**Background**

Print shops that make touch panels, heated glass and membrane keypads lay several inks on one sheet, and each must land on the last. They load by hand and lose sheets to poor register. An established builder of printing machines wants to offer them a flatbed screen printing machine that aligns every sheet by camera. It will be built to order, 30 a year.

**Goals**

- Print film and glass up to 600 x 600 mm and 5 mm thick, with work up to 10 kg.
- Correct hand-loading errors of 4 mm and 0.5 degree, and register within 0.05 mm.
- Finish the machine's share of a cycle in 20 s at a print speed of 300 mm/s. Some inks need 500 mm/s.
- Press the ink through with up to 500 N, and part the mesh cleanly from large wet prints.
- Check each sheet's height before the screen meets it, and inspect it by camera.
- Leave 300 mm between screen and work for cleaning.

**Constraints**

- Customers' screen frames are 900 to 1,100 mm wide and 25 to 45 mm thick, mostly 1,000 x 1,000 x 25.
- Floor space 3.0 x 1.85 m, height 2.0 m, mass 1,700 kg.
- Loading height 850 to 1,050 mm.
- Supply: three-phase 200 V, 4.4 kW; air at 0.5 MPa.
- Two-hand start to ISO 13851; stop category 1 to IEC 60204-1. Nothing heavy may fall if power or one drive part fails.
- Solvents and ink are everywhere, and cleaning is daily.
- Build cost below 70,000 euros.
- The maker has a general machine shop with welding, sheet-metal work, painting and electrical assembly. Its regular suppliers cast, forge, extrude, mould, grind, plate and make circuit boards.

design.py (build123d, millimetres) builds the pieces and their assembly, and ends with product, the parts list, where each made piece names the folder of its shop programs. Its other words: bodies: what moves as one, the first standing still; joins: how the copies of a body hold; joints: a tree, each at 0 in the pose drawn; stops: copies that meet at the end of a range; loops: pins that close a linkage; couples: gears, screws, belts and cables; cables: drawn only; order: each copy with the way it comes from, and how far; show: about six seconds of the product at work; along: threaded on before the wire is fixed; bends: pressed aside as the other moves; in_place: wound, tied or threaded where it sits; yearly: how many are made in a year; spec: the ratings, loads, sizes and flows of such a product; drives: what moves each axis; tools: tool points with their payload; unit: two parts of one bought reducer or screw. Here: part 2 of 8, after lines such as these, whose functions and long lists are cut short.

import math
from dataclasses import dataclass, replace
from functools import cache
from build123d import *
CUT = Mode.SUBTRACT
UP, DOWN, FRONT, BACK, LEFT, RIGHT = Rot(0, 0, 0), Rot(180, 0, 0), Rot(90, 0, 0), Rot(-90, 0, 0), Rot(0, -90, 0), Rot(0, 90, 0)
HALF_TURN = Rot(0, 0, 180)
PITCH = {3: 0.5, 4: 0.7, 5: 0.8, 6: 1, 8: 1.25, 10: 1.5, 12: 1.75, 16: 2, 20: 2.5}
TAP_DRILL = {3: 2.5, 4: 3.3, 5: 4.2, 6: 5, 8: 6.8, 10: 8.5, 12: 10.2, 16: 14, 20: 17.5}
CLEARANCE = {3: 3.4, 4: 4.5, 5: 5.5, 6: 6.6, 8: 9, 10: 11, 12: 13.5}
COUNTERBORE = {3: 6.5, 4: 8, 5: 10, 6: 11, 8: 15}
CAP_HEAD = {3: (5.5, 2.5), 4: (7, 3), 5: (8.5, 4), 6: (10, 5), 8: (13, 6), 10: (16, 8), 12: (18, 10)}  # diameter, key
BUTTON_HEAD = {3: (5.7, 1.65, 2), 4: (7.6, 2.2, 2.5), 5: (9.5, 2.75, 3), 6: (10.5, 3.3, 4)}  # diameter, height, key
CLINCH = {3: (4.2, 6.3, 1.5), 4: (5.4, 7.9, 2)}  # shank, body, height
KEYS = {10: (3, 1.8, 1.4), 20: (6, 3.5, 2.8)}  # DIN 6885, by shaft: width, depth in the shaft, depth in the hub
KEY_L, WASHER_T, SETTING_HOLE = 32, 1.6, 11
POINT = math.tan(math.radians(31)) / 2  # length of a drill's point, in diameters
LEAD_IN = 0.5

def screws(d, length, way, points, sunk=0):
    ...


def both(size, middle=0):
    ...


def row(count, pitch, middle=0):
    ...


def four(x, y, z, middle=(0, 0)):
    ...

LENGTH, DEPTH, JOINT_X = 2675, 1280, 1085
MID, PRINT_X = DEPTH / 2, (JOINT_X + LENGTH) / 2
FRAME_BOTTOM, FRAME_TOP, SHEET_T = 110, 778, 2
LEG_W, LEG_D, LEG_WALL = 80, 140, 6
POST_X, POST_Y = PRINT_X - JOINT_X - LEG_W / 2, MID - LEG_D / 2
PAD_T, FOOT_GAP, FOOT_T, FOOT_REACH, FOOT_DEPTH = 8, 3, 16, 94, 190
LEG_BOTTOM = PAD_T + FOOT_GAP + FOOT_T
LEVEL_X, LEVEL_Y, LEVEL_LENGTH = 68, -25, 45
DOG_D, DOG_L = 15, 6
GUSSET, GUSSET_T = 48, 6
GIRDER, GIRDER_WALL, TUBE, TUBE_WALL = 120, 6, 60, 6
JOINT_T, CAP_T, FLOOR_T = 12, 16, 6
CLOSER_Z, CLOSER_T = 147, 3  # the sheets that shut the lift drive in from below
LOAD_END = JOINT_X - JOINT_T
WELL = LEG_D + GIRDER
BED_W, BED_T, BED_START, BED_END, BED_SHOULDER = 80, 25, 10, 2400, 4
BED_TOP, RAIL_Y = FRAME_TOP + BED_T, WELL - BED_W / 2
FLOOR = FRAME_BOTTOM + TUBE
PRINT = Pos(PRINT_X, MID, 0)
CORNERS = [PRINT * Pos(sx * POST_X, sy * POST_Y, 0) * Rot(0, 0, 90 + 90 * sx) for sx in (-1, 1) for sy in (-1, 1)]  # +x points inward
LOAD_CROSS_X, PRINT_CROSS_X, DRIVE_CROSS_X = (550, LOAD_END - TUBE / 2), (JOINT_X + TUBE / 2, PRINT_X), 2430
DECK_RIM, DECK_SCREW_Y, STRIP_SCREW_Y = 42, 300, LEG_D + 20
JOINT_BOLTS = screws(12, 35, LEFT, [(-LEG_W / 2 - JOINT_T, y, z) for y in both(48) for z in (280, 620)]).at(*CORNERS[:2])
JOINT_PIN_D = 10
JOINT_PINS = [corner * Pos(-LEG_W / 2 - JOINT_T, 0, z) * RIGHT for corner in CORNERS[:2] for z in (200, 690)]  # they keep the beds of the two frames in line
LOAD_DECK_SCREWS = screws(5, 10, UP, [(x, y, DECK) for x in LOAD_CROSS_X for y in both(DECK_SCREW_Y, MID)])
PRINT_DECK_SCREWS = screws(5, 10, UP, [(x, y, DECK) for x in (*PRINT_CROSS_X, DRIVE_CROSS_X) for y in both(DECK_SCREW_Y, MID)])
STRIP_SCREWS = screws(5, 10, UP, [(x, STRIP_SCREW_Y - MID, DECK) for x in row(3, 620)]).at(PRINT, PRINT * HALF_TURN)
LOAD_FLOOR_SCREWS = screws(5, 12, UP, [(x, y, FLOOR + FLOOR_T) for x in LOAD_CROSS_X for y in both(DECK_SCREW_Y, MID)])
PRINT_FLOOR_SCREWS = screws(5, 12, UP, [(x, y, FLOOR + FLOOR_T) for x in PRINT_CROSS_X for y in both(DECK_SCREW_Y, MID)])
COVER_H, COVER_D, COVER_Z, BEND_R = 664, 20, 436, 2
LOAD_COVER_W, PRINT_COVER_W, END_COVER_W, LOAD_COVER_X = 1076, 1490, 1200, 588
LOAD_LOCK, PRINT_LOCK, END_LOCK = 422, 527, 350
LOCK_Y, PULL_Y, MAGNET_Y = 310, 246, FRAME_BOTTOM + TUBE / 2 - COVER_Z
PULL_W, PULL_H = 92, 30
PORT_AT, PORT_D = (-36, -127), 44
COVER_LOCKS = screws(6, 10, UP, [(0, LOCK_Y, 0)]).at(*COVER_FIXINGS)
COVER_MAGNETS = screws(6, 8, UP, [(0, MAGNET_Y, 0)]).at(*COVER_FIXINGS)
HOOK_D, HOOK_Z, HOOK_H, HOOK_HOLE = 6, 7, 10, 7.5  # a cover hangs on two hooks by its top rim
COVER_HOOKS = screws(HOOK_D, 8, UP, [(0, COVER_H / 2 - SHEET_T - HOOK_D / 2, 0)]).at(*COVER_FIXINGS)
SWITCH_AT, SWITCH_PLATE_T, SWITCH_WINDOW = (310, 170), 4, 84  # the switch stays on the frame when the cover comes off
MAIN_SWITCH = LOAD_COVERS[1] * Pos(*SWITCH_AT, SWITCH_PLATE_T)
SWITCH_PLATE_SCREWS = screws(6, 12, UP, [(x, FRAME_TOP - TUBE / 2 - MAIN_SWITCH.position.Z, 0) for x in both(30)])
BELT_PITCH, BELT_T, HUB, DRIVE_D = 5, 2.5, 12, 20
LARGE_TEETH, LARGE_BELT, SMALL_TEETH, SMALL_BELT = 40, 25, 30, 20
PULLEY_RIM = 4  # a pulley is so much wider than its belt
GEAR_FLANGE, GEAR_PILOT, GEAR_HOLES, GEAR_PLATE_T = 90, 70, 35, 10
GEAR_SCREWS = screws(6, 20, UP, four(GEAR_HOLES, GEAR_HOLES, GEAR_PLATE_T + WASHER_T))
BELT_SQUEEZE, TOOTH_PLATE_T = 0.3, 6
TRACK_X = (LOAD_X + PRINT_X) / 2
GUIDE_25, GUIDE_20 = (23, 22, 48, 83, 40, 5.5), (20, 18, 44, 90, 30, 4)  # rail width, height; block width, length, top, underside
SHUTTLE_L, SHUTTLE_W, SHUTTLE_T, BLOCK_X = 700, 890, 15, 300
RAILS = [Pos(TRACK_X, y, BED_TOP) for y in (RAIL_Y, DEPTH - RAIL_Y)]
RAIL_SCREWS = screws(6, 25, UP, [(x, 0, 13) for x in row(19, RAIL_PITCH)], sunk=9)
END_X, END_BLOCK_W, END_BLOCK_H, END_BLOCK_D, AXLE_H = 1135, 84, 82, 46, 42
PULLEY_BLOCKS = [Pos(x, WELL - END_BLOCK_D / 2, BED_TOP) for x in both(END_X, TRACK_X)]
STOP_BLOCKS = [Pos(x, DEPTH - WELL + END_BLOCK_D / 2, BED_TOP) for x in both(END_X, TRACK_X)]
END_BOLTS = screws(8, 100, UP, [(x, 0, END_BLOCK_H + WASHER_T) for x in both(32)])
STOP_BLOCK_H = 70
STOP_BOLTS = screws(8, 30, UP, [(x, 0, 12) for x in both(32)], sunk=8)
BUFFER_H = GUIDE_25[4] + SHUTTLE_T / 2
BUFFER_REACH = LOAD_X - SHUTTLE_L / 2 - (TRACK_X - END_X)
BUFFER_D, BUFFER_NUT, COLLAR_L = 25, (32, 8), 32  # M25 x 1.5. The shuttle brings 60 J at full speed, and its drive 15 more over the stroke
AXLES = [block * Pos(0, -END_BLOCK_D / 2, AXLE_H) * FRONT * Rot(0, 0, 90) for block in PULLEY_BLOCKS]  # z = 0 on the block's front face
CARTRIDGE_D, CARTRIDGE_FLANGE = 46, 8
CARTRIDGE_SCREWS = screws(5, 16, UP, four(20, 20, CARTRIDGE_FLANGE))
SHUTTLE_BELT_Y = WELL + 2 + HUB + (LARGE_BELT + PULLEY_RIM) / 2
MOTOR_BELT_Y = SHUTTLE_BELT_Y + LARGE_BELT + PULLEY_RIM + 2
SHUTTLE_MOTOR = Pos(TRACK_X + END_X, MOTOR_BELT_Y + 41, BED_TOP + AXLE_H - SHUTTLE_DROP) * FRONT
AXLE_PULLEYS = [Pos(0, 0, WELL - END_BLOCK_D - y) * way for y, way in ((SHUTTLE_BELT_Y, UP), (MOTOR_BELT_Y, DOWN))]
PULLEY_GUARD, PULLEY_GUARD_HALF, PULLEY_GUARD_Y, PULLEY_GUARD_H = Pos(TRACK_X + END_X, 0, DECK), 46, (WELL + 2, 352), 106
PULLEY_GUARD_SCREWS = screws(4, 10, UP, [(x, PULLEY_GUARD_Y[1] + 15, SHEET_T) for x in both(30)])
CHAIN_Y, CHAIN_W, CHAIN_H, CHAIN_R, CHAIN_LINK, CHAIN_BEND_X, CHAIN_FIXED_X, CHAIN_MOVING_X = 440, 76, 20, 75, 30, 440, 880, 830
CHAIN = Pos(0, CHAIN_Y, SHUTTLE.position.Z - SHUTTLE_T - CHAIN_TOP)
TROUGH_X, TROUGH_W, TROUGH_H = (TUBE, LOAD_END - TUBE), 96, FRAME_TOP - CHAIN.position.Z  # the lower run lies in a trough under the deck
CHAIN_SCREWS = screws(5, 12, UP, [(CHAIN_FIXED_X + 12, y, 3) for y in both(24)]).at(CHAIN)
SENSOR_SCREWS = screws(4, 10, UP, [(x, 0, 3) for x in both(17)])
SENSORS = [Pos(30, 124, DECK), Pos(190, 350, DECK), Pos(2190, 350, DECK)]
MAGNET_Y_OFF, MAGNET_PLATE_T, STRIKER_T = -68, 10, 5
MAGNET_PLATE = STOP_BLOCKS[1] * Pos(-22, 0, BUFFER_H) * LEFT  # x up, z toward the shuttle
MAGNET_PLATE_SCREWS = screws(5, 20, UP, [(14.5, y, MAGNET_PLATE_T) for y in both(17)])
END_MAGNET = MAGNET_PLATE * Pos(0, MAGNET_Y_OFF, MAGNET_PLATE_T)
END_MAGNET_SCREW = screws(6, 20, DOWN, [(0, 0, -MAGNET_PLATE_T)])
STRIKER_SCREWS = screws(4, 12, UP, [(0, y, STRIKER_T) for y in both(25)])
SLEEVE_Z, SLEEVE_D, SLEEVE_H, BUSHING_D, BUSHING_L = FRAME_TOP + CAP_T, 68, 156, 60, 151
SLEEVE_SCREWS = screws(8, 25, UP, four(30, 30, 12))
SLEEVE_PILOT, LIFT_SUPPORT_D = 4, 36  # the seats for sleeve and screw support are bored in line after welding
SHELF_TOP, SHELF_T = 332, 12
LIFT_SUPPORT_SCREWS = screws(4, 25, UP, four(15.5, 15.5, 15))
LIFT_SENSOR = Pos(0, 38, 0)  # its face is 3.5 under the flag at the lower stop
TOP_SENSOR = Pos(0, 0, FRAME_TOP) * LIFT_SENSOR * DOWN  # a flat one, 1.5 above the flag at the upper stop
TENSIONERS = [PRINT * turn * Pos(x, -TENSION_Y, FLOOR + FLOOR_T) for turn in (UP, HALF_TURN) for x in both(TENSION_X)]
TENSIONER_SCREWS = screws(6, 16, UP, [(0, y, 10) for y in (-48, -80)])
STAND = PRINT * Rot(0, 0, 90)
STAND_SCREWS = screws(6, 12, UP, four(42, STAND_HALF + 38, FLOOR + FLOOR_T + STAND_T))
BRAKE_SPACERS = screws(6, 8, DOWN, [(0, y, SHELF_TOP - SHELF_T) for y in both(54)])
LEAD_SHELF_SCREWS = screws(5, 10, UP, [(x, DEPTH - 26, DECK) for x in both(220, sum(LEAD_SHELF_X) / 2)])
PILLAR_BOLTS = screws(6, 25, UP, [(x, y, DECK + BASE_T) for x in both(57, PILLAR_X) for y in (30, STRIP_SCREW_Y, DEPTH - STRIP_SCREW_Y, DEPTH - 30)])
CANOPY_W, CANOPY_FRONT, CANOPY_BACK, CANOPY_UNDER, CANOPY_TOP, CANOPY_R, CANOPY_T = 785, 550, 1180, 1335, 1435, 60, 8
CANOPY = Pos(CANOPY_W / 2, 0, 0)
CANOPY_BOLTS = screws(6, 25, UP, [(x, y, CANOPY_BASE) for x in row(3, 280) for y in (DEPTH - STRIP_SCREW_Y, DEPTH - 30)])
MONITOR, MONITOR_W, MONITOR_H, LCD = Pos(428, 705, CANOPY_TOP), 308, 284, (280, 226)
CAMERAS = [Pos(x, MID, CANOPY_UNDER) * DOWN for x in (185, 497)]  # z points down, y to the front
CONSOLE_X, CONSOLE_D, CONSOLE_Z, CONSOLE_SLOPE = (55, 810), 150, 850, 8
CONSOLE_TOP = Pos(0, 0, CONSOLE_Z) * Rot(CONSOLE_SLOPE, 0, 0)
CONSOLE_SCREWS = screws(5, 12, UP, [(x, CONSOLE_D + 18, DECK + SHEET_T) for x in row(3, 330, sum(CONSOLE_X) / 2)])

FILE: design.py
TOUCH, GAUGE_DIAL = CONSOLE_TOP * Pos(158, 76, 0), CONSOLE_TOP * Pos(748, 80, 0)
TOUCH_CUTOUT, DIAL_D, BUTTON_HOLE = (140, 96), 62, 22.5
TOUCH_STUDS, DIAL_STUDS = screws(4, 12, UP, four(78, 52, 0)), screws(4, 12, UP, [(0, y, 0) for y in both(38)])
REGULATORS = [CONSOLE_TOP * Pos(x, 72, 0) for x in (598, 668)]
BOX_X, BOX_Y, BOX_Z, BOX_BASE_T = (1330, 1536), (-115, 10), 860, 4
BOX_TOP = Pos(sum(BOX_X) / 2, BOX_Y[0], BOX_Z) * Rot(CONSOLE_SLOPE, 0, 0)
BOX_OUTLET = Pos(sum(BOX_X) / 2, BOX_Y[1], FRAME_TOP + 34) * BACK
BOX_SCREWS = screws(6, 12, UP, [(x, 26, FRAME_TOP + BOX_BASE_T) for x in both(80, sum(BOX_X) / 2)])
KEY_W, KEY_H, BOARD_T, BOARD_DEPTH = 16, 14, 1.6, 10


@dataclass(frozen=True)
class Keypad:
    """A face plate over a window, with its keys on a board behind it."""

    place: Location
    size: tuple
    board: tuple  # left, right, half the height
    plug: tuple
    keys: list

    @property
    def window(self):
        return (self.size[0] - 22, self.size[1] - 14)

    @property
    def plate_screws(self):
        return screws(3, 6, UP, four(self.size[0] / 2 - 5, self.size[1] / 2 - 6, SHEET_T))

    @property
    def board_screws(self):
        return screws(3, 6, DOWN, [(x, y, -BOARD_DEPTH - BOARD_T) for x in row(3, (self.board[1] - self.board[0]) / 2 - 5, sum(self.board[:2]) / 2) for y in both(self.board[2] - 5)])


CANOPY_PAD = Keypad(Pos(CANOPY_W / 2, CANOPY_FRONT, 1386) * FRONT, (340, 88), (-157, 157, 35), (-60, 22), [*[(x, 0) for x in row(8, 22, -68)], (40, 0), (86, 0), (63, 22), (63, -22), *[p[:2] for p in four(13, 14, 0, (130, 0))]])
CONSOLE_PAD = Keypad(CONSOLE_TOP * Pos(405, 76, 0), (296, 112), (-88, 134, 42), (23, 0), [(x, y) for y in both(21) for x in row(8, 26, 23)])
BOX_PAD = Keypad(BOX_TOP * Pos(0, 63, 0), (180, 98), (-76, 76, 39), (0, 0), [(x, y) for y in both(18) for x in row(5, 27)])
KEYPADS = (CANOPY_PAD, CONSOLE_PAD, BOX_PAD)
STOP_BUTTON_AT = (-113, 12)
START_BUTTON_AT = (-113, -28)
START_BUTTONS = [CONSOLE_PAD.place * Pos(*START_BUTTON_AT, SHEET_T), CONSOLE_TOP * Pos(584, 36, 0)]
GUARD_ARM_T, GUARD_ARM_REACH, GUARD_ARM_TOP, GUARD_ARM_W, CAP_OUT = 10, 200, 412, 44, 52
GUARD_ARMS = [Pos(x, LEG_D / 2, FRAME_TOP) for x in both(POST_X + CAP_OUT + GUARD_ARM_T / 2, PRINT_X)]
GUARD_ARM_SCREWS = screws(6, 20, LEFT, [(-CAP_OUT - GUARD_ARM_T, y, FRAME_TOP + CAP_T / 2) for y in both(44)])
BARRIER_Y, BARRIER_Z = GUARD_ARM_W / 2 - GUARD_ARM_REACH - LEG_D / 2, 236
BARRIERS = [arm * Pos(0, BARRIER_Y, BARRIER_Z) * turn for arm, turn in zip(GUARD_ARMS, (UP, HALF_TURN))]
BARRIER_SCREWS = screws(4, 16, LEFT, [(-GUARD_ARM_T / 2, 0, z) for z in both(110)])
CLIP_T, CLIP_REACH = 3, (12, 10)  # the barrier's lead lies so far above the screw, and off the arm
CLIP_SCREWS = [screws(4, 10, way, [(s * (GUARD_ARM_T / 2 + CLIP_T), y, 25) for y in (-108, -215)]) for way, s in ((RIGHT, 1), (LEFT * HALF_TURN, -1))]
CLIPS = [at for arm, series in zip(GUARD_ARMS, CLIP_SCREWS) for at in series.at(arm)]

# ---------------------------------------------------------------- sizes: electrics and air (x right, y up, z out of the mounting plate)
PANEL_W, PANEL_H, PANEL_T = 900, 524, 4
PANEL = Pos(550, DEPTH - WELL, 447) * FRONT
PANEL_SCREWS = screws(6, 12, UP, [(x, y, PANEL_T) for x in row(3, 425) for y in both(244)])
DEVICES = {  # width, height, depth, and places on the plate
    "large driver": (60, 168, 180, [(x, 105) for x in row(3, 72, -320)]),
    "small driver": (40, 168, 135, [(x, 105) for x in row(4, 52, -105)]),
    "controller": (230, 90, 88, [(150, 105)]),
    "supply": (64, 125, 115, [(335, 105)]),
    "breaker": (75, 130, 68, [(-390, -125)]),
    "filter": (58, 150, 78, [(-295, -125)]),
    "contactor": (45, 78, 86, [(x, -125) for x in row(2, 60, -180)]),
    "safety relay": (80, 100, 112, [(-75, -125)]),
    "protectors": (120, 70, 72, [(90, -45)]),
    "terminals": (200, 50, 46, [(80, -165)]),
    "valves": (110, 96, 62, [(270, -125)]),
    "air unit": (54, 160, 60, [(385, -125)]),
}
DEVICE_PLACES = {kind: [PANEL * Pos(x, y, PANEL_T) for x, y in sizes[3]] for kind, sizes in DEVICES.items()}
DEVICE_SCREWS = {kind: screws(4, 6, UP, [(0, y, SHEET_T) for y in both(sizes[1] / 2 + 7)]) for kind, sizes in DEVICES.items()}
PLATE_STUD = PANEL * Pos(-75, -215, PANEL_T)
COMPUTER, BLOWER = Pos(230, 480, FLOOR + FLOOR_T), Pos(730, 460, FLOOR + FLOOR_T)
FLOOR_UNIT_SCREWS = screws(6, 10, UP, four(125, 90, 4))
EXHAUST_AT, EXHAUST_D = (-55, 135), 36  # the blower breathes out through the floor
FAN, FAN_W, FAN_H, FAN_HOLE = Pos(330, 800, FLOOR + FLOOR_T), 120, 38, 112  # blows up at the drivers; the air leaves by the rear cover's slots
FAN_SCREWS = screws(4, 45, UP, four(52.5, 52.5, FAN_H))
VACUUM_VALVE = BLOWER * Pos(55, 200, 0)
VALVE_SCREWS = screws(6, 10, UP, [(x, 0, 4) for x in both(39)])
INLETS = [Pos(x, 900, FLOOR) * DOWN for x in (160, 935)]  # mains, air
CHAIN_HOLE, CONSOLE_HOLE, CANOPY_HOLE, HEAD_HOLE, BRIDGE_HOLE = (960, CHAIN_Y), (430, 100), (500, 1206), (1300, 1180), (1025, 1180)
UNDER_GIRDER, PANEL_GAP_X, LOOP_X, CHAIN_LANES = 635, 1035, 1720, (-28, -19, -10, 0, 14, 27)
SENSOR_HOLES = [(sensor.position.X, sensor.position.Y - 30) for sensor in SENSORS]
KEY_BOX_HOLE, BARRIER_HOLES = (sum(BOX_X) / 2, 100), [(x, 100) for x in both(POST_X - 80, PRINT_X)]
SMALL_HOLE, LARGE_HOLE = 14, 70
MAGNET_HOLE = (END_MAGNET.position.X - 20, END_MAGNET.position.Y - 50)
CAMERA_HOLES, MONITOR_HOLE = [(camera.position.X + x, 700) for camera, x in zip(CAMERAS, (150, 250))], (MONITOR.position.X, 840)


# ---------------------------------------------------------------- features
def at_x(x):
    return Plane.YZ.offset(x)


def at_y(y):
    """Sketch axes x and z; extrusions run toward -y."""
    return Plane.XZ.offset(-y)


def at_z(z):
    return Plane.XY.offset(z)


def outline(plane, corners):
    """A sketch through corners (u, v), or (u, v, radius) where one is rounded."""
    points = [corner[:2] for corner in corners]
    if sum(a[0] * b[1] - b[0] * a[1] for a, b in zip(points, points[1:] + points[:1])) < 0:
        points.reverse()
    with BuildSketch(plane) as sketch:
        Polygon(*points, align=None)
        for u, v, radius in (corner for corner in corners if len(corner) > 2):
            fillet(sketch.vertices().sort_by_distance((u, v, 0))[0], radius)
    return sketch.sketch


def rectangle(plane, u, v, radius=0):
    return outline(plane, [(a, b, radius) if radius else (a, b) for a, b in ((u[0], v[0]), (u[1], v[0]), (u[1], v[1]), (u[0], v[1]))])


def folded(plane, path, t=SHEET_T, radius=BEND_R):
    """The section of a bent sheet that lies to the left of path; a third number is a bend's own inside radius."""
    points = [Vector(*point[:2]) for point in path]
    ways = [(b - a).normalized() for a, b in zip(points, points[1:])]
    near, far = [], []
    for point, given, before, after in zip(points, path, ways[:1] + ways, ways + ways[-1:]):
        across = point + Vector(-before.Y - after.Y, before.X + after.X) * (t / (1 + before.dot(after)))
        turn, inside = before.cross(after).Z, given[2] if len(given) > 2 else radius
        bend = abs(turn) > 1e-6
        near.append((point.X, point.Y, inside + t * (turn > 0))[: 2 + bend])
        far.append((across.X, across.Y, inside + t * (turn < 0))[: 2 + bend])
    return outline(plane, near + far[::-1])


def block(x, y, z, mode=Mode.ADD):
    with Locations((x[0], y[0], z[0])):
        Box(x[1] - x[0], y[1] - y[0], z[1] - z[0], align=Align.MIN, mode=mode)


def rod(d, z, *places, mode=Mode.ADD):
    with Locations(*[(place if isinstance(place, Location) else Pos(*place)) * Pos(0, 0, sum(z) / 2) for place in places or [UP]]):
        Cylinder(d / 2, z[1] - z[0], mode=mode)


def bore(d, z, *places):
    rod(d, z, *places, mode=CUT)


def seat(d, z, *places):
    """A fitted bore with a lead-in at its upper end."""
    bore(d, z, *places)
    with Locations(*[(place if isinstance(place, Location) else Pos(*place)) * Pos(0, 0, z[1]) for place in places or [UP]]):
        Cone(d / 2, d / 2 + LEAD_IN, LEAD_IN, align=(Align.CENTER, Align.CENTER, Align.MAX), mode=CUT)


def turned(*corners):
    """Revolves corners (diameter, z) about the z axis."""
    revolve(outline(Plane.XZ, [(d / 2, *rest) for d, *rest in corners]), Axis.Z)


def hexagon(flats, z, mode=Mode.ADD):
    with BuildSketch(at_z(z[0])) as sketch:
        RegularPolygon(flats / 2, 6, major_radius=False)
    extrude(sketch.sketch, z[1] - z[0], mode=mode)


def reaching(part, series):
    """The places of those screws that reach the piece."""
    box = part.part.bounding_box(optimal=False)
    ends = lambda place: zip(place.position, (place * Pos(0, 0, -series.length)).position, box.min, box.max)
    return [place for place in series if all(min(a, b) < high - 0.1 and max(a, b) > low + 0.1 for a, b, low, high in ends(place))]


def clear(part, *sets):
    """Clearance holes, counterbored where the heads are sunk."""
    for series in sets:
        if places := reaching(part, series):
            bore(CLEARANCE[series.d], (-series.length, 0), *places)
            if series.sunk:
                bore(COUNTERBORE[series.d], (0, series.sunk), *places)


def tap(part, *sets):
    """Tapped holes: two pitches past the screw, drilled two more, and right through where no sound floor would be left."""
    for series in sets:
        pitch, core = PITCH[series.d], TAP_DRILL[series.d]
        thread, drilled = series.length + 2 * pitch, series.length + 4 * pitch
        floor = drilled + POINT * core + 1
        places = reaching(part, series)
        blind = [place for place in places if part.part.is_inside((place * Pos(0, 0, -floor)).position)]
        if through := [place for place in places if not any(place is other for other in blind)]:
            bore(series.d, (-floor, 0), *through)
        if blind:
            bore(series.d, (-thread, 0), *blind)
            bore(core, (-drilled, 0), *blind)
            with Locations(*[place * Pos(0, 0, -drilled) * DOWN for place in blind]):
                Cone(core / 2, 0, POINT * core, align=(Align.CENTER, Align.CENTER, Align.MIN), mode=CUT)


def socket(*sets):
    """The tapped holes of a bought unit."""
    for series in sets:
        bore(series.d, (-series.length - 1, 0), *series)


def clinch(part, *sets):
    """The holes of self-clinching nuts."""
    for series in sets:
        bore(CLINCH[series.d][0], (-series.length, 0), *reaching(part, series))


def behind(series, grip):
    """The places of nuts behind what the screws hold, facing away from it."""
    return [place * Pos(0, 0, -grip) * DOWN for place in series]


def parallel_key(d, length, place=UP, mode=Mode.ADD):
    """A key DIN 6885 A, or its keyway, on the +x side of a shaft along z."""
    width, depth = KEYS[d][:2]
    with BuildSketch(Plane(place * Pos(d / 2 - depth, 0, 0) * RIGHT)) as sketch:
        SlotOverall(length, width)
    extrude(sketch.sketch, width, mode=mode)


def motor_window(place):
    """Oversize holes for a gearbox's pilot and screws: the motor shifts 2.5 either way to tension its belt."""
    bore(GEAR_PILOT + 5, (0, GEAR_PLATE_T), place)
    bore(SETTING_HOLE, (-GEAR_SCREWS.length, 0), *GEAR_SCREWS.at(place))


# ---------------------------------------------------------------- standard parts
@cache
def cap_screw(d, length):  # ISO 4762
    head, key = CAP_HEAD[d]
    with BuildPart() as part:
        turned((0, -length), (d, -length), (d, 0), (head, 0), (head, 0.9 * d), (head - 0.2 * d, d), (0, d))
        hexagon(key, (0.45 * d, d), CUT)
    return part.part


@cache
def button_screw(d, length):  # ISO 7380
    head, height, key = BUTTON_HEAD[d]
    with BuildPart() as part:
        turned((0, -length), (d, -length), (d, 0), (head, 0), (head, 0.15 * height), (0.9 * head, 0.4 * height), (0.42 * head, height), (0, height))
        hexagon(key, (0.35 * height, height), CUT)
    return part.part


@cache
def set_screw(d, length):  # ISO 4026
    with BuildPart() as part:
        turned((0, -length), (0.76 * d, -length), (d, 0.12 * d - length), (d, 0), (0, 0))
        hexagon(d / 2, (-0.4 * length, 0), CUT)
    return part.part


@cache
def nut(d, flats, height):  # ISO 4032, ISO 4035
    with BuildPart() as part:
        hexagon(flats, (0, height))
        bore(d, (0, height))
    return part.part


@cache
def clinch_nut(d):
    shank, body, height = CLINCH[d]
    with BuildPart() as part:
        turned((d, -0.9), (shank, -0.9), (shank, 0), (body, 0), (body, height), (d, height))
    return part.part


@cache
def loose_key(d):  # DIN 6885 A
    with BuildPart() as part:
        parallel_key(d, KEY_L)
    return part.part


@cache
def ring(inside, outside, height):
    """A washer, bush, bearing ring or standoff."""
    with BuildPart() as part:
        turned((inside, 0), (outside, 0), (outside, height), (inside, height))
    return part.part


@cache
def dowel(d, length):  # ISO 2338
    with BuildPart() as part:
        turned((0, 0), (0.8 * d, 0), (d, 0.1 * d), (d, length - 0.1 * d), (0.8 * d, length), (0, length))
    return part.part


@cache
def shoulder_screw(d, length, thread, thread_length):  # ISO 7379; z = 0 at the shoulder's end
    head, height = d + 6, 0.7 * d
    with BuildPart() as part:
        turned((0, -thread_length), (thread, -thread_length), (thread, 0), (d - 0.04, 0), (d - 0.04, length), (head, length), (head, length + height), (0, length + height))
        hexagon(d / 2, (length + 2, length + height), CUT)
    return part.part


@cache
def flanged_bush(inside, outside, length, flange, flange_t):
    with BuildPart() as part:
        turned((inside, -length), (outside, -length), (outside, 0), (flange, 0), (flange, flange_t), (inside, flange_t))
    return part.part


@cache
def knob_screw(d, length, across, height):
    with BuildPart() as part:
        turned((0, -length), (d, -length), (d, 0), (across / 2, 0), (across / 2, 0.3 * height), (across, 0.3 * height), (across, height, 0.25 * height), (0, height))
        bore(across / 4, (0.3 * height, height), *PolarLocations(0.57 * across, 7))
    return part.part


@cache
def guide_rail(size, length, series):
    """A profile rail along x, on z = 0."""
    width, height = size[:2]
    side = [(width / 2, 0), (width / 2, 0.45 * height), (0.38 * width, 0.6 * height), (width / 2, 0.78 * height), (width / 2, height)]
    with BuildPart() as part:
        extrude(outline(at_x(-length / 2), side + [(-y, z) for y, z in side[::-1]]), length)
        clear(part, series)
    return part.part


@cache
def guide_block(size, series):
    """The ball block of a profile rail, with a wiper at each end."""
    width, height, across, length, top, under = size
    side = [(width / 2 + 0.05, 0), (width / 2 + 0.05, 0.45 * height), (0.38 * width + 0.07, 0.6 * height), (width / 2 + 0.05, 0.78 * height), (width / 2 + 0.05, height + 0.05)]
    with BuildPart() as part:
        block(both(0.38 * length), both(across / 2), (under, top))
        block(both(length / 2), both(across / 2 - 0.5), (under, top - 0.6))
        extrude(outline(at_x(-length / 2), side + [(-y, z) for y, z in side[::-1]]), length, mode=CUT)
        socket(series)
    return part.part


def pulley_screw(belt, shaft):
    """The set screw in a pulley's hub, which bears on the key."""
    return screws(5, 5, RIGHT, [(shaft / 2 + KEYS[shaft][0] - KEYS[shaft][1] + 5, 0, (belt + PULLEY_RIM + HUB) / 2)])


def key_in(belt):
    """The middle of a pulley's key."""
    return Pos(0, 0, (belt + PULLEY_RIM) / 2 + HUB - 2 - KEY_L / 2)


@cache
def pulley(count, radius, belt, shaft, hub=HUB):
    """A flanged 5M pulley: the belt's middle is z = 0, and the hub points up."""
    half = (belt + PULLEY_RIM) / 2
    with BuildPart() as part:
        rod(2 * radius, both(half))
        bore(3, both(half), *PolarLocations(radius - 0.5, count))
        rod(2 * radius + 7, (-half, 1.5 - half), UP, DOWN)
        if hub:
            rod(shaft + 16, (half, half + hub))
            bore(5, (-9, 2), *pulley_screw(belt, shaft))
            block((0, shaft / 2 + KEYS[shaft][2]), both(KEYS[shaft][0] / 2 + 0.015), (-half, half + hub), CUT)
        bore(shaft, (-half, half + hub))
    return part.part


def belt(width, wheels):
    """A timing belt drawn without its teeth. wheels: (x, y, radius) anticlockwise; a roller on the belt's back has a negative radius."""
    with BuildPart() as part:
        for depth, mode in ((BELT_T, Mode.ADD), (0.02, CUT)):
            circles = [(Vector(x, y), r + depth if r > 0 else r + depth - BELT_T - 0.02) for x, y, r in wheels]
            spans = []
            for (a, ra), (b, rb) in zip(circles, circles[1:] + circles[:1]):
                angle = math.atan2((b - a).Y, (b - a).X) + math.asin((ra - rb) / (b - a).length)
                outward = Vector(math.sin(angle), -math.cos(angle))
                spans.append((a + outward * ra, b + outward * rb))
            with BuildSketch():
                with BuildLine():
                    for (start, end), (onward, _) in zip(spans, spans[1:] + spans[:1]):
                        Line(start, end)
                        TangentArc(end, onward, tangent=end - start)
                make_face()
            extrude(amount=width / 2, dir=(0, 0, 1), both=True, mode=mode)
    return part.part


@cache
def tooth_plate(width, belt_width, series):
    """Takes 17 teeth of a belt that runs along x under its face at z = 0."""
    with BuildPart() as part:
        block(both(45), both(width / 2), (0, TOOTH_PLATE_T))
        bore(3, both(belt_width / 2 + 1), *[Pos(x, 0, 0.7) * FRONT for x in row(17, BELT_PITCH)])
        clear(part, series)
    return part.part


@cache
def geared_servo(length, series):
    """A 750 W servo (flange 80) on a planetary gearbox (flange 90); the output flange is z = 0."""
    with BuildPart() as part:
        extrude(rectangle(at_z(-14), both(GEAR_FLANGE / 2), both(GEAR_FLANGE / 2), 6), 14)
        rod(GEAR_PILOT, (0, 4))
        rod(84, (-80, -14))
        extrude(rectangle(at_z(-104), both(41), both(41), 5), 24)
        extrude(rectangle(at_z(32 - length), both(40), both(40), 14), length - 136)
        rod(66, (-length, 32 - length))
        for z in (14 - length, 50 - length):
            block((-54, -30), both(12), both(11, z))
        bore(DRIVE_D + 0.1, (-60, 4))
        socket(series)
    return part.part


@cache
def motor_shaft(d, start, end, key=0):
    with BuildPart() as part:
        turned((0, start), (d, start), (d, end - LEAD_IN), (d - 2 * LEAD_IN, end), (0, end))
        if key:
            parallel_key(d, key, Pos(0, 0, end - 2 - key / 2))
    return part.part


@cache
def support_unit(side, flange_t, body, length, inner, series):
    """The housing of a ball screw's fixed bearing pair: the flange stands on z = 0, the body hangs below."""
    with BuildPart() as part:
        extrude(rectangle(at_z(0), both(side / 2), both(side / 2), side / 10), flange_t)
        rod(body, (-length, 0))
        bore(inner + 0.1, (-length, flange_t))
        clear(part, series)
    return part.part


# ---------------------------------------------------------------- frames
def frame_tube(size, wall, length, place, *sets):
    """A square tube along x from its origin, with those tapped holes that fall on it."""
    with BuildPart() as part:
        with BuildSketch(Plane.YZ):
            RectangleRounded(size, size, 1.5 * wall)
            RectangleRounded(size - 2 * wall, size - 2 * wall, 0.5 * wall, mode=CUT)
        extrude(amount=length)
        tap(part, *[series.within(place) for series in sets])
    return part.part


def lengthwise(x, y, z, rear=False):
    return Pos(x, DEPTH - y if rear else y, z)


def crosswise(x, z):
    return Pos(x, WELL, z) * Rot(0, 0, 90)


GIRDER_Y, GIRDER_Z, TUBE_Z = LEG_D + GIRDER / 2, (FRAME_BOTTOM + GIRDER / 2, FRAME_TOP - GIRDER / 2), (FRAME_BOTTOM + TUBE / 2, FRAME_TOP - TUBE / 2)
PRINT_L, LOAD_EDGE_L, PRINT_EDGE_L, CROSS_L = LENGTH - JOINT_X, LOAD_END - LEG_W, LENGTH - JOINT_X - 2 * LEG_W, DEPTH - 2 * WELL
FRONT_AND_REAR = [UP, PRINT * HALF_TURN * PRINT.inverse()]
LEFT_AND_RIGHT = [UP, Pos(LENGTH, DEPTH, 0) * HALF_TURN]


def leg(*sets, pins=()):
    with BuildPart() as part:
        side = [(-LEG_W / 2, LEG_D / 2), (LEG_W / 2, LEG_D / 2), (LEG_W / 2, LEG_D / 2 - LEG_WALL), (LEG_WALL - LEG_W / 2, LEG_D / 2 - LEG_WALL)]
        extrude(outline(at_z(LEG_BOTTOM), side + [(x, -y) for x, y in side[::-1]]), FRAME_TOP - LEG_BOTTOM)
        clear(part, *sets)
        for pin in pins:
            bore(JOINT_PIN_D, (JOINT_T, JOINT_T + LEG_WALL), pin)  # H7
    return part.part


@cache
def make_leg():
    return leg()


@cache
def make_joint_leg():
    return leg(JOINT_BOLTS.within(CORNERS[0]), pins=[CORNERS[0].inverse() * pin for pin in JOINT_PINS[:2]])


def foot(start, t, d, holes):
    with BuildPart() as part:
        extrude(rectangle(at_z(-t / 2), (start, FOOT_REACH), (-LEG_D / 2, FOOT_DEPTH - LEG_D / 2), 3), t)
        for x in holes:
            bore(d, both(t), (x, LEVEL_Y))
    return part.part


@cache
def make_corner_foot():
    return foot(-LEG_W / 2, FOOT_T, 20, [LEVEL_X])  # M20


@cache
def make_middle_foot():
    return foot(-FOOT_REACH, FOOT_T, 20, both(LEVEL_X))  # M20


@cache
def make_corner_pad():
    return foot(-LEG_W / 2, PAD_T, DOG_D + 0.5, [LEVEL_X])


@cache
def make_middle_pad():
    return foot(-FOOT_REACH, PAD_T, DOG_D + 0.5, both(LEVEL_X))


@cache
def make_levelling_bolt():
    """Its dog point keeps it in its pad."""
    with BuildPart() as part:
        turned((0, -LEVEL_LENGTH - DOG_L), (DOG_D, -LEVEL_LENGTH - DOG_L), (DOG_D, -LEVEL_LENGTH), (20, -LEVEL_LENGTH), (20, 0), (0, 0))
        hexagon(30, (0, 12.5))
    return part.part


@cache
def make_leg_plate():
    """Ties a leg's flanges together and closes the tube that ends on it."""
    with BuildPart() as part:
        block((LEG_W / 2 - LEG_WALL, LEG_W / 2), both(LEG_D / 2 - LEG_WALL), both(TUBE / 2))
    return part.part


@cache
def make_leg_closer():
    with BuildPart() as part:
        x, y = LEG_W / 2 - LEG_WALL, LEG_D / 2 - LEG_WALL
        extrude(outline(at_z(CLOSER_Z), [(3 - x, -y), (x, -y), (x, y), (3 - x, y), (-x, y - 3), (-x, 3 - y)]), CLOSER_T)
    return part.part


@cache
def make_bottom_strip():
    with BuildPart() as part:
        block(both(PRINT_EDGE_L / 2, PRINT_X), (TUBE, LEG_D), (CLOSER_Z, CLOSER_Z + CLOSER_T))
    return part.part


@cache
def make_earth_stud():
    with BuildPart() as part:
        turned((0, 0), (14, 0), (14, 1.5), (5, 1.5), (5, 12), (0, 12))
    return part.part


@cache
def make_gusset():
    with BuildPart() as part:
        extrude(outline(at_y(GUSSET_T / 2), [(0, 0), (GUSSET, 0), (GUSSET, 6), (6, GUSSET), (0, GUSSET)]), GUSSET_T)
    return part.part


def gussets(feet, middle=False):
    """One in line with the outer flange; the other in line with the web, or on a middle foot opposite the first."""
    places = []
    for leg_at, way in feet:
        s = 1 if way is UP else -1
        flange = -s * (LEG_D - GUSSET_T) / 2
        second = Pos(-LEG_W / 2, flange, LEG_BOTTOM) * HALF_TURN if middle else Pos((GUSSET_T - LEG_W) / 2, s * LEG_D / 2, LEG_BOTTOM) * Rot(0, 0, 90 * s)
        places += [leg_at * Pos(LEG_W / 2, flange, LEG_BOTTOM), leg_at * second]
    return places


@cache
def make_leg_cap():
    with BuildPart() as part:
        extrude(rectangle(at_z(0), (-CAP_OUT, 60), both(LEG_D / 2), 3), CAP_T)
        bore(BUSHING_D - 4, (0, CAP_T))
        seat(SLEEVE_D + 0.04, (CAP_T - SLEEVE_PILOT, CAP_T))
        tap(part, SLEEVE_SCREWS.at(Pos(0, 0, CAP_T)), GUARD_ARM_SCREWS.within(Pos(0, 0, FRAME_TOP)), SENSOR_SCREWS.at(TOP_SENSOR).within(Pos(0, 0, FRAME_TOP)))
    return part.part


@cache
def make_screw_shelf():
    with BuildPart() as part:
        x, y = LEG_WALL - LEG_W / 2, LEG_D / 2 - LEG_WALL
        extrude(outline(at_z(-SHELF_T), [(x + 3, -y), (LEG_W / 2, -y), (LEG_W / 2, y), (x + 3, y), (x, y - 3), (x, 3 - y)]), SHELF_T)
        seat(LIFT_SUPPORT_D + 0.04, (-SHELF_T, 0))
        tap(part, LIFT_SUPPORT_SCREWS, SENSOR_SCREWS.at(LIFT_SENSOR), BRAKE_SPACERS.at(Pos(0, 0, -SHELF_TOP)))
    return part.part


@cache
def make_joint_plate():
    with BuildPart() as part:
        low, high = FRAME_BOTTOM + GIRDER + 10, FRAME_TOP - GIRDER - 10
        waist = [(WELL, low), (LEG_D + 10, low, 30), (LEG_D + 10, high, 30), (WELL, high)]
        extrude(outline(at_x(-JOINT_T / 2), [(0, FRAME_BOTTOM), (WELL, FRAME_BOTTOM), *waist, (WELL, FRAME_TOP), (0, FRAME_TOP)]), JOINT_T)
        clear(part, JOINT_BOLTS.within(Pos(JOINT_X - JOINT_T / 2, 0, 0)))
        bore(JOINT_PIN_D, (0, JOINT_T), *[Pos(JOINT_T / 2 - JOINT_X, 0, 0) * pin for pin in JOINT_PINS[:2]])  # H7
    return part.part


@cache
def make_print_girder():
    return frame_tube(GIRDER, GIRDER_WALL, PRINT_L, lengthwise(JOINT_X, GIRDER_Y, GIRDER_Z[1]), STRIP_SCREWS)


@cache
def make_print_runner():
    return frame_tube(GIRDER, GIRDER_WALL, PRINT_L, UP)


@cache
def make_front_girder():
    return frame_tube(GIRDER, GIRDER_WALL, LOAD_END, lengthwise(0, GIRDER_Y, GIRDER_Z[1]), CONSOLE_SCREWS, PILLAR_BOLTS)


@cache
def make_rear_girder():
    return frame_tube(GIRDER, GIRDER_WALL, LOAD_END, lengthwise(0, GIRDER_Y, GIRDER_Z[1], True), CANOPY_BOLTS.at(CANOPY), PILLAR_BOLTS, PANEL_SCREWS.at(PANEL))


@cache
def make_loading_runner():
    return frame_tube(GIRDER, GIRDER_WALL, LOAD_END, lengthwise(0, GIRDER_Y, GIRDER_Z[0], True), PANEL_SCREWS.at(PANEL))


@cache
def make_print_edge_tube():
    return frame_tube(TUBE, TUBE_WALL, PRINT_EDGE_L, lengthwise(JOINT_X + LEG_W, TUBE / 2, TUBE_Z[1]), COVER_LOCKS, COVER_HOOKS, BOX_SCREWS, LEAD_SHELF_SCREWS.at(FRONT_AND_REAR[1]))


@cache
def make_print_sill():
    return frame_tube(TUBE, TUBE_WALL, PRINT_EDGE_L, lengthwise(JOINT_X + LEG_W, TUBE / 2, TUBE_Z[0]), COVER_MAGNETS)


@cache
def make_front_edge_tube():
    return frame_tube(TUBE, TUBE_WALL, LOAD_EDGE_L, lengthwise(LEG_W, TUBE / 2, TUBE_Z[1]), COVER_LOCKS, COVER_HOOKS, PILLAR_BOLTS)


@cache
def make_rear_edge_tube():
    return frame_tube(TUBE, TUBE_WALL, LOAD_EDGE_L, lengthwise(LEG_W, TUBE / 2, TUBE_Z[1], True), COVER_LOCKS, COVER_HOOKS, PILLAR_BOLTS, CANOPY_BOLTS.at(CANOPY), SWITCH_PLATE_SCREWS.at(MAIN_SWITCH))


@cache
def make_loading_sill():
    return frame_tube(TUBE, TUBE_WALL, LOAD_EDGE_L, lengthwise(LEG_W, TUBE / 2, TUBE_Z[0]), COVER_MAGNETS)


@cache
def make_end_tube():
    return frame_tube(TUBE, TUBE_WALL, CROSS_L, crosswise(TUBE / 2, TUBE_Z[1]), COVER_LOCKS, COVER_HOOKS)


@cache
def make_end_sill():
    return frame_tube(TUBE, TUBE_WALL, CROSS_L, crosswise(TUBE / 2, TUBE_Z[0]), COVER_MAGNETS)


@cache
def make_cross_tube():
    return frame_tube(TUBE, TUBE_WALL, CROSS_L, crosswise(PRINT_X, TUBE_Z[1]), PRINT_DECK_SCREWS)


DECK_TUBES = [crosswise(LOAD_CROSS_X[0], TUBE_Z[1]), Pos(LOAD_CROSS_X[0], CHAIN_Y + TROUGH_W / 2 + SHEET_T, TUBE_Z[1]) * Rot(0, 0, 90)]
DECK_TUBE_L = (CHAIN_Y - TROUGH_W / 2 - SHEET_T - WELL, DEPTH - WELL - DECK_TUBES[1].position.Y)


@cache
def make_front_deck_tube():
    return frame_tube(TUBE, TUBE_WALL, DECK_TUBE_L[0], DECK_TUBES[0], LOAD_DECK_SCREWS)


@cache
def make_rear_deck_tube():
    return frame_tube(TUBE, TUBE_WALL, DECK_TUBE_L[1], DECK_TUBES[1], LOAD_DECK_SCREWS)


TROUGH_SHAPE = [(TROUGH_W / 2, TROUGH_H), (TROUGH_W / 2, 0), (-TROUGH_W / 2, 0), (-TROUGH_W / 2, TROUGH_H)]


@cache
def make_chain_trough():
    with BuildPart() as part:
        extrude(folded(at_x(TROUGH_X[0]), TROUGH_SHAPE), TROUGH_X[1] - TROUGH_X[0])
        bore(LARGE_HOLE, (-SHEET_T, 0), (CHAIN_HOLE[0], 0))
        clear(part, CHAIN_SCREWS.within(CHAIN))
    return part.part


@cache
def make_trough_end():
    with BuildPart() as part:
        extrude(outline(at_x(0), [(y, z) if z else (y, z, BEND_R) for y, z in TROUGH_SHAPE]), SHEET_T)
    return part.part


BEDS = [Pos(0, y, FRAME_TOP) for y in (RAIL_Y, DEPTH - RAIL_Y)]


def bed(start, end, place):
    """A rail bed, milled and tapped once the frames are welded and pinned together. The front rail is laid against a shoulder, and the rear one is set from it."""
    with BuildPart() as part:
        block((start, end), both(BED_W / 2), (0, BED_T))
        if place is BEDS[0]:
            block((start, end), (-BED_W / 2, -GUIDE_25[0] / 2), (BED_T, BED_T + BED_SHOULDER))
        for series in (RAIL_SCREWS.at(*RAILS), END_BOLTS.at(*PULLEY_BLOCKS), STOP_BOLTS.at(*STOP_BLOCKS)):
            tap(part, replace(series, length=series.length + BED_T).within(place))
    return part.part


@cache
def make_front_loading_bed():
    return bed(BED_START, JOINT_X, BEDS[0])


@cache
def make_rear_loading_bed():
    return bed(BED_START, JOINT_X, BEDS[1])


@cache
def make_front_print_bed():
    return bed(JOINT_X, BED_END, BEDS[0])


@cache
def make_rear_print_bed():
    return bed(JOINT_X, BED_END, BEDS[1])


@cache
def make_motor_hanger():
    reach, top = DRIVE_CROSS_X + TUBE / 2 - TRACK_X - END_X, FRAME_TOP - TUBE - SHUTTLE_MOTOR.position.Z
    with BuildPart() as part:
        extrude(outline(at_z(0), [(-60, -60, 10), (reach, -60, 10), (reach, top), (reach - TUBE - 20, top), (-60, 60, 10)]), GEAR_PLATE_T)
        motor_window(UP)
    return part.part


# ---------------------------------------------------------------- floors, decks and covers
WELL_Y = (WELL + 1, DEPTH - WELL - 1)
FLOOR_Y = (WELL + 4, DEPTH - WELL - 4)


@cache
def make_loading_floor():
    with BuildPart() as part:
        extrude(rectangle(at_z(0), (10, LOAD_END), FLOOR_Y, 5), FLOOR_T)
        bore(25.5, (0, FLOOR_T), *[(inlet.position.X, inlet.position.Y) for inlet in INLETS])
        bore(FAN_HOLE, (0, FLOOR_T), tuple(FAN.position)[:2])
        bore(EXHAUST_D, (0, FLOOR_T), tuple((BLOWER * Pos(*EXHAUST_AT)).position)[:2])
        clear(part, LOAD_FLOOR_SCREWS.at(Pos(0, 0, -FLOOR)))
        tap(part, *[series.at(Pos(0, 0, -FLOOR)) for series in (FLOOR_UNIT_SCREWS.at(COMPUTER, BLOWER), VALVE_SCREWS.at(VACUUM_VALVE), FAN_SCREWS.at(FAN))])
    return part.part


@cache
def make_print_floor():
    with BuildPart() as part:
        extrude(rectangle(at_z(0), (JOINT_X, LENGTH - 10), FLOOR_Y, 5), FLOOR_T)
        clear(part, PRINT_FLOOR_SCREWS.at(Pos(0, 0, -FLOOR)))
        tap(part, *[series.at(Pos(0, 0, -FLOOR)) for series in (STAND_SCREWS.at(STAND), TENSIONER_SCREWS.at(*TENSIONERS))])
    return part.part


ON_FRAME = Pos(0, 0, FRAME_TOP)

@cache
def make_loading_deck():
    with BuildPart() as part:
        extrude(rectangle(at_z(0), (DECK_RIM, JOINT_X - 1), WELL_Y, 2), SHEET_T)
        extrude(rectangle(at_z(0), (TROUGH_X[0] + SHEET_T, TROUGH_X[1] - SHEET_T), both(TROUGH_W / 2, CHAIN_Y), 5), SHEET_T, mode=CUT)
        bore(SMALL_HOLE, (0, SHEET_T), SENSOR_HOLES[1])
        clear(part, LOAD_DECK_SCREWS.within(ON_FRAME))
        clinch(part, SENSOR_SCREWS.at(SENSORS[1]).within(ON_FRAME))
    return part.part


@cache
def make_print_deck():
    with BuildPart() as part:
        extrude(rectangle(at_z(0), (JOINT_X, LENGTH - DECK_RIM), WELL_Y, 2), SHEET_T)
        extrude(rectangle(at_z(0), both(42, TRACK_X + END_X), both(18, MOTOR_BELT_Y), 4), SHEET_T, mode=CUT)
        bore(SMALL_HOLE, (0, SHEET_T), SENSOR_HOLES[2], MAGNET_HOLE)
        clear(part, PRINT_DECK_SCREWS.within(ON_FRAME))
        clinch(part, SENSOR_SCREWS.at(SENSORS[2]).within(ON_FRAME), PULLEY_GUARD_SCREWS.at(PULLEY_GUARD).within(ON_FRAME))
    return part.part


def side_deck(y, d, *cable_holes):
    with BuildPart() as part:
        extrude(rectangle(at_z(0), both(POST_X - 62, PRINT_X), y, 2), SHEET_T)
        bore(d, (0, SHEET_T), *cable_holes)
        clear(part, STRIP_SCREWS.within(ON_FRAME))
    return part.part


@cache
def make_front_deck():
    return side_deck((DECK_RIM, WELL - BED_W - 1), SMALL_HOLE, KEY_BOX_HOLE, *BARRIER_HOLES)


@cache
def make_rear_deck():
    return side_deck((DEPTH - WELL + BED_W + 1, DEPTH - DECK_RIM), LARGE_HOLE, HEAD_HOLE)


STRIP_END = PRINT_X - POST_X - CAP_OUT - 1


@cache
def make_front_strip():
    with BuildPart() as part:
        extrude(rectangle(at_z(0), (0, STRIP_END - GUARD_ARM_T), (0, WELL - BED_W - 1), 2), SHEET_T)
        bore(LARGE_HOLE, (0, SHEET_T), CONSOLE_HOLE)
        bore(SMALL_HOLE, (0, SHEET_T), SENSOR_HOLES[0])
        clear(part, CONSOLE_SCREWS.within(ON_FRAME), PILLAR_BOLTS.within(ON_FRAME))
        clinch(part, SENSOR_SCREWS.at(SENSORS[0]).within(ON_FRAME))
    return part.part


@cache
def make_rear_strip():
    with BuildPart() as part:
        extrude(rectangle(at_z(0), (0, STRIP_END), (DEPTH - WELL + BED_W + 1, DEPTH), 2), SHEET_T)
        extrude(rectangle(at_z(0), both(50, CANOPY_HOLE[0]), both(13, CANOPY_HOLE[1]), 10), SHEET_T, mode=CUT)
        bore(LARGE_HOLE, (0, SHEET_T), BRIDGE_HOLE)
        clear(part, CANOPY_BOLTS.at(CANOPY).within(ON_FRAME), PILLAR_BOLTS.within(ON_FRAME))
    return part.part


def cover(width, lock, port=False, vents=False):
    """A pan with four rims, two hook holes, two lock holes and two windows for pulls."""
    w, h, corner = width / 2, COVER_H / 2, BEND_R + SHEET_T + 0.5
    face = (COVER_D - SHEET_T, COVER_D)
    with BuildPart() as part:
        extrude(folded(at_x(corner - w), [(h, 0), (h, COVER_D), (-h, COVER_D), (-h, 0)]), width - 2 * corner)
        extrude(folded(at_y(h - corner), [(w, 0), (w, COVER_D), (-w, COVER_D), (-w, 0)]), COVER_H - 2 * corner)
        bore(10.5, face, *[(x, LOCK_Y) for x in both(lock)])
        bore(HOOK_HOLE, (0, SHEET_T), *[Pos(x, h, HOOK_Z) * FRONT for x in both(lock)])
        with BuildSketch(at_z(face[0])):
            with Locations(*[(x, PULL_Y) for x in both(lock)]):
                RectangleRounded(PULL_W + 0.2, PULL_H + 0.2, 1)
            if port:
                with Locations(PORT_AT):
                    Circle(PORT_D / 2)
            if vents:
                with Locations(SWITCH_AT):
                    Circle(SWITCH_WINDOW / 2)
                with GridLocations(160, 24, 3, 6):
                    SlotOverall(120, 8)
        extrude(amount=SHEET_T, mode=CUT)
    return part.part


@cache
def make_port_cover():
    return cover(LOAD_COVER_W, LOAD_LOCK, port=True)


@cache
def make_vent_cover():
    return cover(LOAD_COVER_W, LOAD_LOCK, vents=True)


@cache
def make_print_cover():
    return cover(PRINT_COVER_W, PRINT_LOCK)


@cache
def make_end_cover():
    return cover(END_COVER_W, END_LOCK)


@cache
def make_cover_lock():
    with BuildPart() as part:
        turned((0, -COVER_LOCKS.length), (6, -COVER_LOCKS.length), (6, 0), (10, 0), (10, COVER_D), (25, COVER_D), (25, COVER_D + 6, 3), (0, COVER_D + 6))
        block(both(7), both(1), (COVER_D + 3, COVER_D + 6), CUT)
    return part.part


@cache
def make_cover_magnet():
    with BuildPart() as part:
        turned((0, -COVER_MAGNETS.length), (6, -COVER_MAGNETS.length), (6, 0), (25, 0), (25, COVER_D - SHEET_T), (0, COVER_D - SHEET_T))
    return part.part


@cache
def make_cover_hook():
    bend = HOOK_D / 2 + 1
    with BuildPart() as part:
        with BuildLine(Plane.YZ):
            shank = Line((0, -COVER_HOOKS.length), (0, HOOK_Z - bend))
            corner = TangentArc(shank @ 1, (bend, HOOK_Z), tangent=(0, 1))
            Line(corner @ 1, (HOOK_H, HOOK_Z))
        with BuildSketch(at_z(-COVER_HOOKS.length)):
            Circle(HOOK_D / 2)
        sweep()
    return part.part


@cache
def make_pull():
    with BuildPart() as part:
        extrude(rectangle(at_z(0), both(PULL_W / 2 + 6), both(PULL_H / 2 + 5), 3), 2)
        extrude(rectangle(at_z(-16), both(PULL_W / 2), both(PULL_H / 2), 1), 16)
        for s in (-1, 1):
            extrude(outline(at_x(-15), [(s * PULL_H / 2, -SHEET_T - 0.05), (s * (PULL_H / 2 + 0.6), -SHEET_T - 0.05), (s * PULL_H / 2, -7)]), 30)
        extrude(rectangle(at_z(-14.8), both(PULL_W / 2 - 1.2), both(PULL_H / 2 - 1.2), 1), 17, mode=CUT)
    return part.part


@cache
def grommet(d):
    """Lines a cable hole of d in a sheet whose top is z = 0."""
    with BuildPart() as part:
        turned((d - 3, -SHEET_T - 2), (d, -SHEET_T - 2), (d + 1.2, -SHEET_T), (d, -SHEET_T), (d, 0), (d + 5, 0), (d + 5, 1.5, 1), (d - 3, 1.5))
    return part.part


@cache
def make_port_grommet():
    with BuildPart() as part:
        turned((0, -7), (PORT_D + 1, -7), (PORT_D + 1, -SHEET_T), (PORT_D, -SHEET_T), (PORT_D, 0), (PORT_D + 8, 0), (PORT_D + 8, 2, 1), (PORT_D - 4, 2), (PORT_D - 4, -5), (0, -5))
        bore(5, (-7, -5), UP, *PolarLocations(12, 8))
    return part.part


# ---------------------------------------------------------------- shuttle
@cache
def make_pulley_block():
    with BuildPart() as part:
        block(both(END_BLOCK_W / 2), both(END_BLOCK_D / 2), (0, END_BLOCK_H))
        seat(CARTRIDGE_D + 0.04, (-END_BLOCK_D, 0), PULLEY_BLOCKS[0].inverse() * AXLES[0])
        bore(SETTING_HOLE, (-END_BOLTS.length, 0), *END_BOLTS)  # each block shifts 1.5 either way to tension the belt
        tap(part, CARTRIDGE_SCREWS.at(AXLES[0]).within(PULLEY_BLOCKS[0]))
    return part.part


@cache
def make_stop_block():
    w = END_BLOCK_W / 2
    with BuildPart() as part:
        extrude(outline(at_y(END_BLOCK_D / 2), [(-w, 0), (w, 0), (w, 20), (22, 20), (22, STOP_BLOCK_H), (-22, STOP_BLOCK_H), (-22, 20), (-w, 20)]), END_BLOCK_D)
        bore(BUFFER_D + 0.5, both(22), Pos(0, 0, BUFFER_H) * RIGHT)
        clear(part, STOP_BOLTS)
        tap(part, MAGNET_PLATE_SCREWS.at(MAGNET_PLATE).within(STOP_BLOCKS[1] * HALF_TURN))
    return part.part


@cache
def make_shock_absorber():
    nose = BUFFER_REACH - 10
    with BuildPart() as part:
        turned((0, -48), (14, -48), (14, -40), (BUFFER_D, -40), (BUFFER_D, nose), (8, nose), (8, nose + 1), (17, nose + 1), (17, BUFFER_REACH, 1), (0, BUFFER_REACH))
    return part.part


@cache
def make_stop_collar():
    """The solid stop: the shuttle meets it 1 before the absorber's piston would bottom."""
    with BuildPart() as part:
        turned((BUFFER_D, 0), (32, 0), (32, COLLAR_L), (19, COLLAR_L), (19, COLLAR_L - 4), (BUFFER_D, COLLAR_L - 4))
    return part.part


@cache
def make_magnet_plate():
    with BuildPart() as part:
        extrude(rectangle(at_z(0), both(24), (MAGNET_Y_OFF - 22, 24), 3), MAGNET_PLATE_T)
        bore(BUFFER_D + 1, (0, MAGNET_PLATE_T))
        clear(part, MAGNET_PLATE_SCREWS, END_MAGNET_SCREW.at(END_MAGNET).within(MAGNET_PLATE))
    return part.part


@cache
def make_end_magnet():
    """Holds the shuttle against its stop collar at the print station."""
    length = BUFFER_REACH - 22 - MAGNET_PLATE_T - STRIKER_T - 0.05
    with BuildPart() as part:
        turned((0, 0), (35, 0), (35, length), (29, length), (29, length - 1), (16, length - 1), (16, length), (0, length))
        socket(END_MAGNET_SCREW)
    return part.part


@cache
def make_striker():
    with BuildPart() as part:
        extrude(rectangle(at_z(0), both(SHUTTLE_T / 2), both(33), 2), STRIKER_T)
        clear(part, STRIKER_SCREWS)
    return part.part


@cache
def make_cartridge():
    with BuildPart() as part:
        turned((28.1, -END_BLOCK_D), (CARTRIDGE_D, -END_BLOCK_D), (CARTRIDGE_D, 0), (70, 0), (70, CARTRIDGE_FLANGE), (44, CARTRIDGE_FLANGE), (44, 5), (28.1, 5))
        clear(part, CARTRIDGE_SCREWS)
    return part.part


def axle(end, *pulleys):
    """A pulley's axle: the bearing seat is k6, the pulley's seat g6."""
    with BuildPart() as part:
        slip, tight, step = DRIVE_D - 0.02, DRIVE_D + 0.02, -END_BLOCK_D - 2
        turned((0, end), (slip - 2 * LEAD_IN, end), (slip, end + LEAD_IN), (slip, step), (tight, step + 1), (tight, CARTRIDGE_FLANGE), (26, CARTRIDGE_FLANGE), (26, CARTRIDGE_FLANGE + 3.5), (25, CARTRIDGE_FLANGE + 4), (0, CARTRIDGE_FLANGE + 4))
        for place in pulleys:
            parallel_key(DRIVE_D, KEY_L, place * key_in(LARGE_BELT), CUT)
    return part.part


@cache
def make_idler_axle():
    return axle(WELL - END_BLOCK_D - SHUTTLE_BELT_Y - (LARGE_BELT + PULLEY_RIM) / 2, AXLE_PULLEYS[0])


@cache
def make_drive_axle():
    return axle(WELL - END_BLOCK_D - MOTOR_BELT_Y - (LARGE_BELT + PULLEY_RIM) / 2 - HUB, *AXLE_PULLEYS)
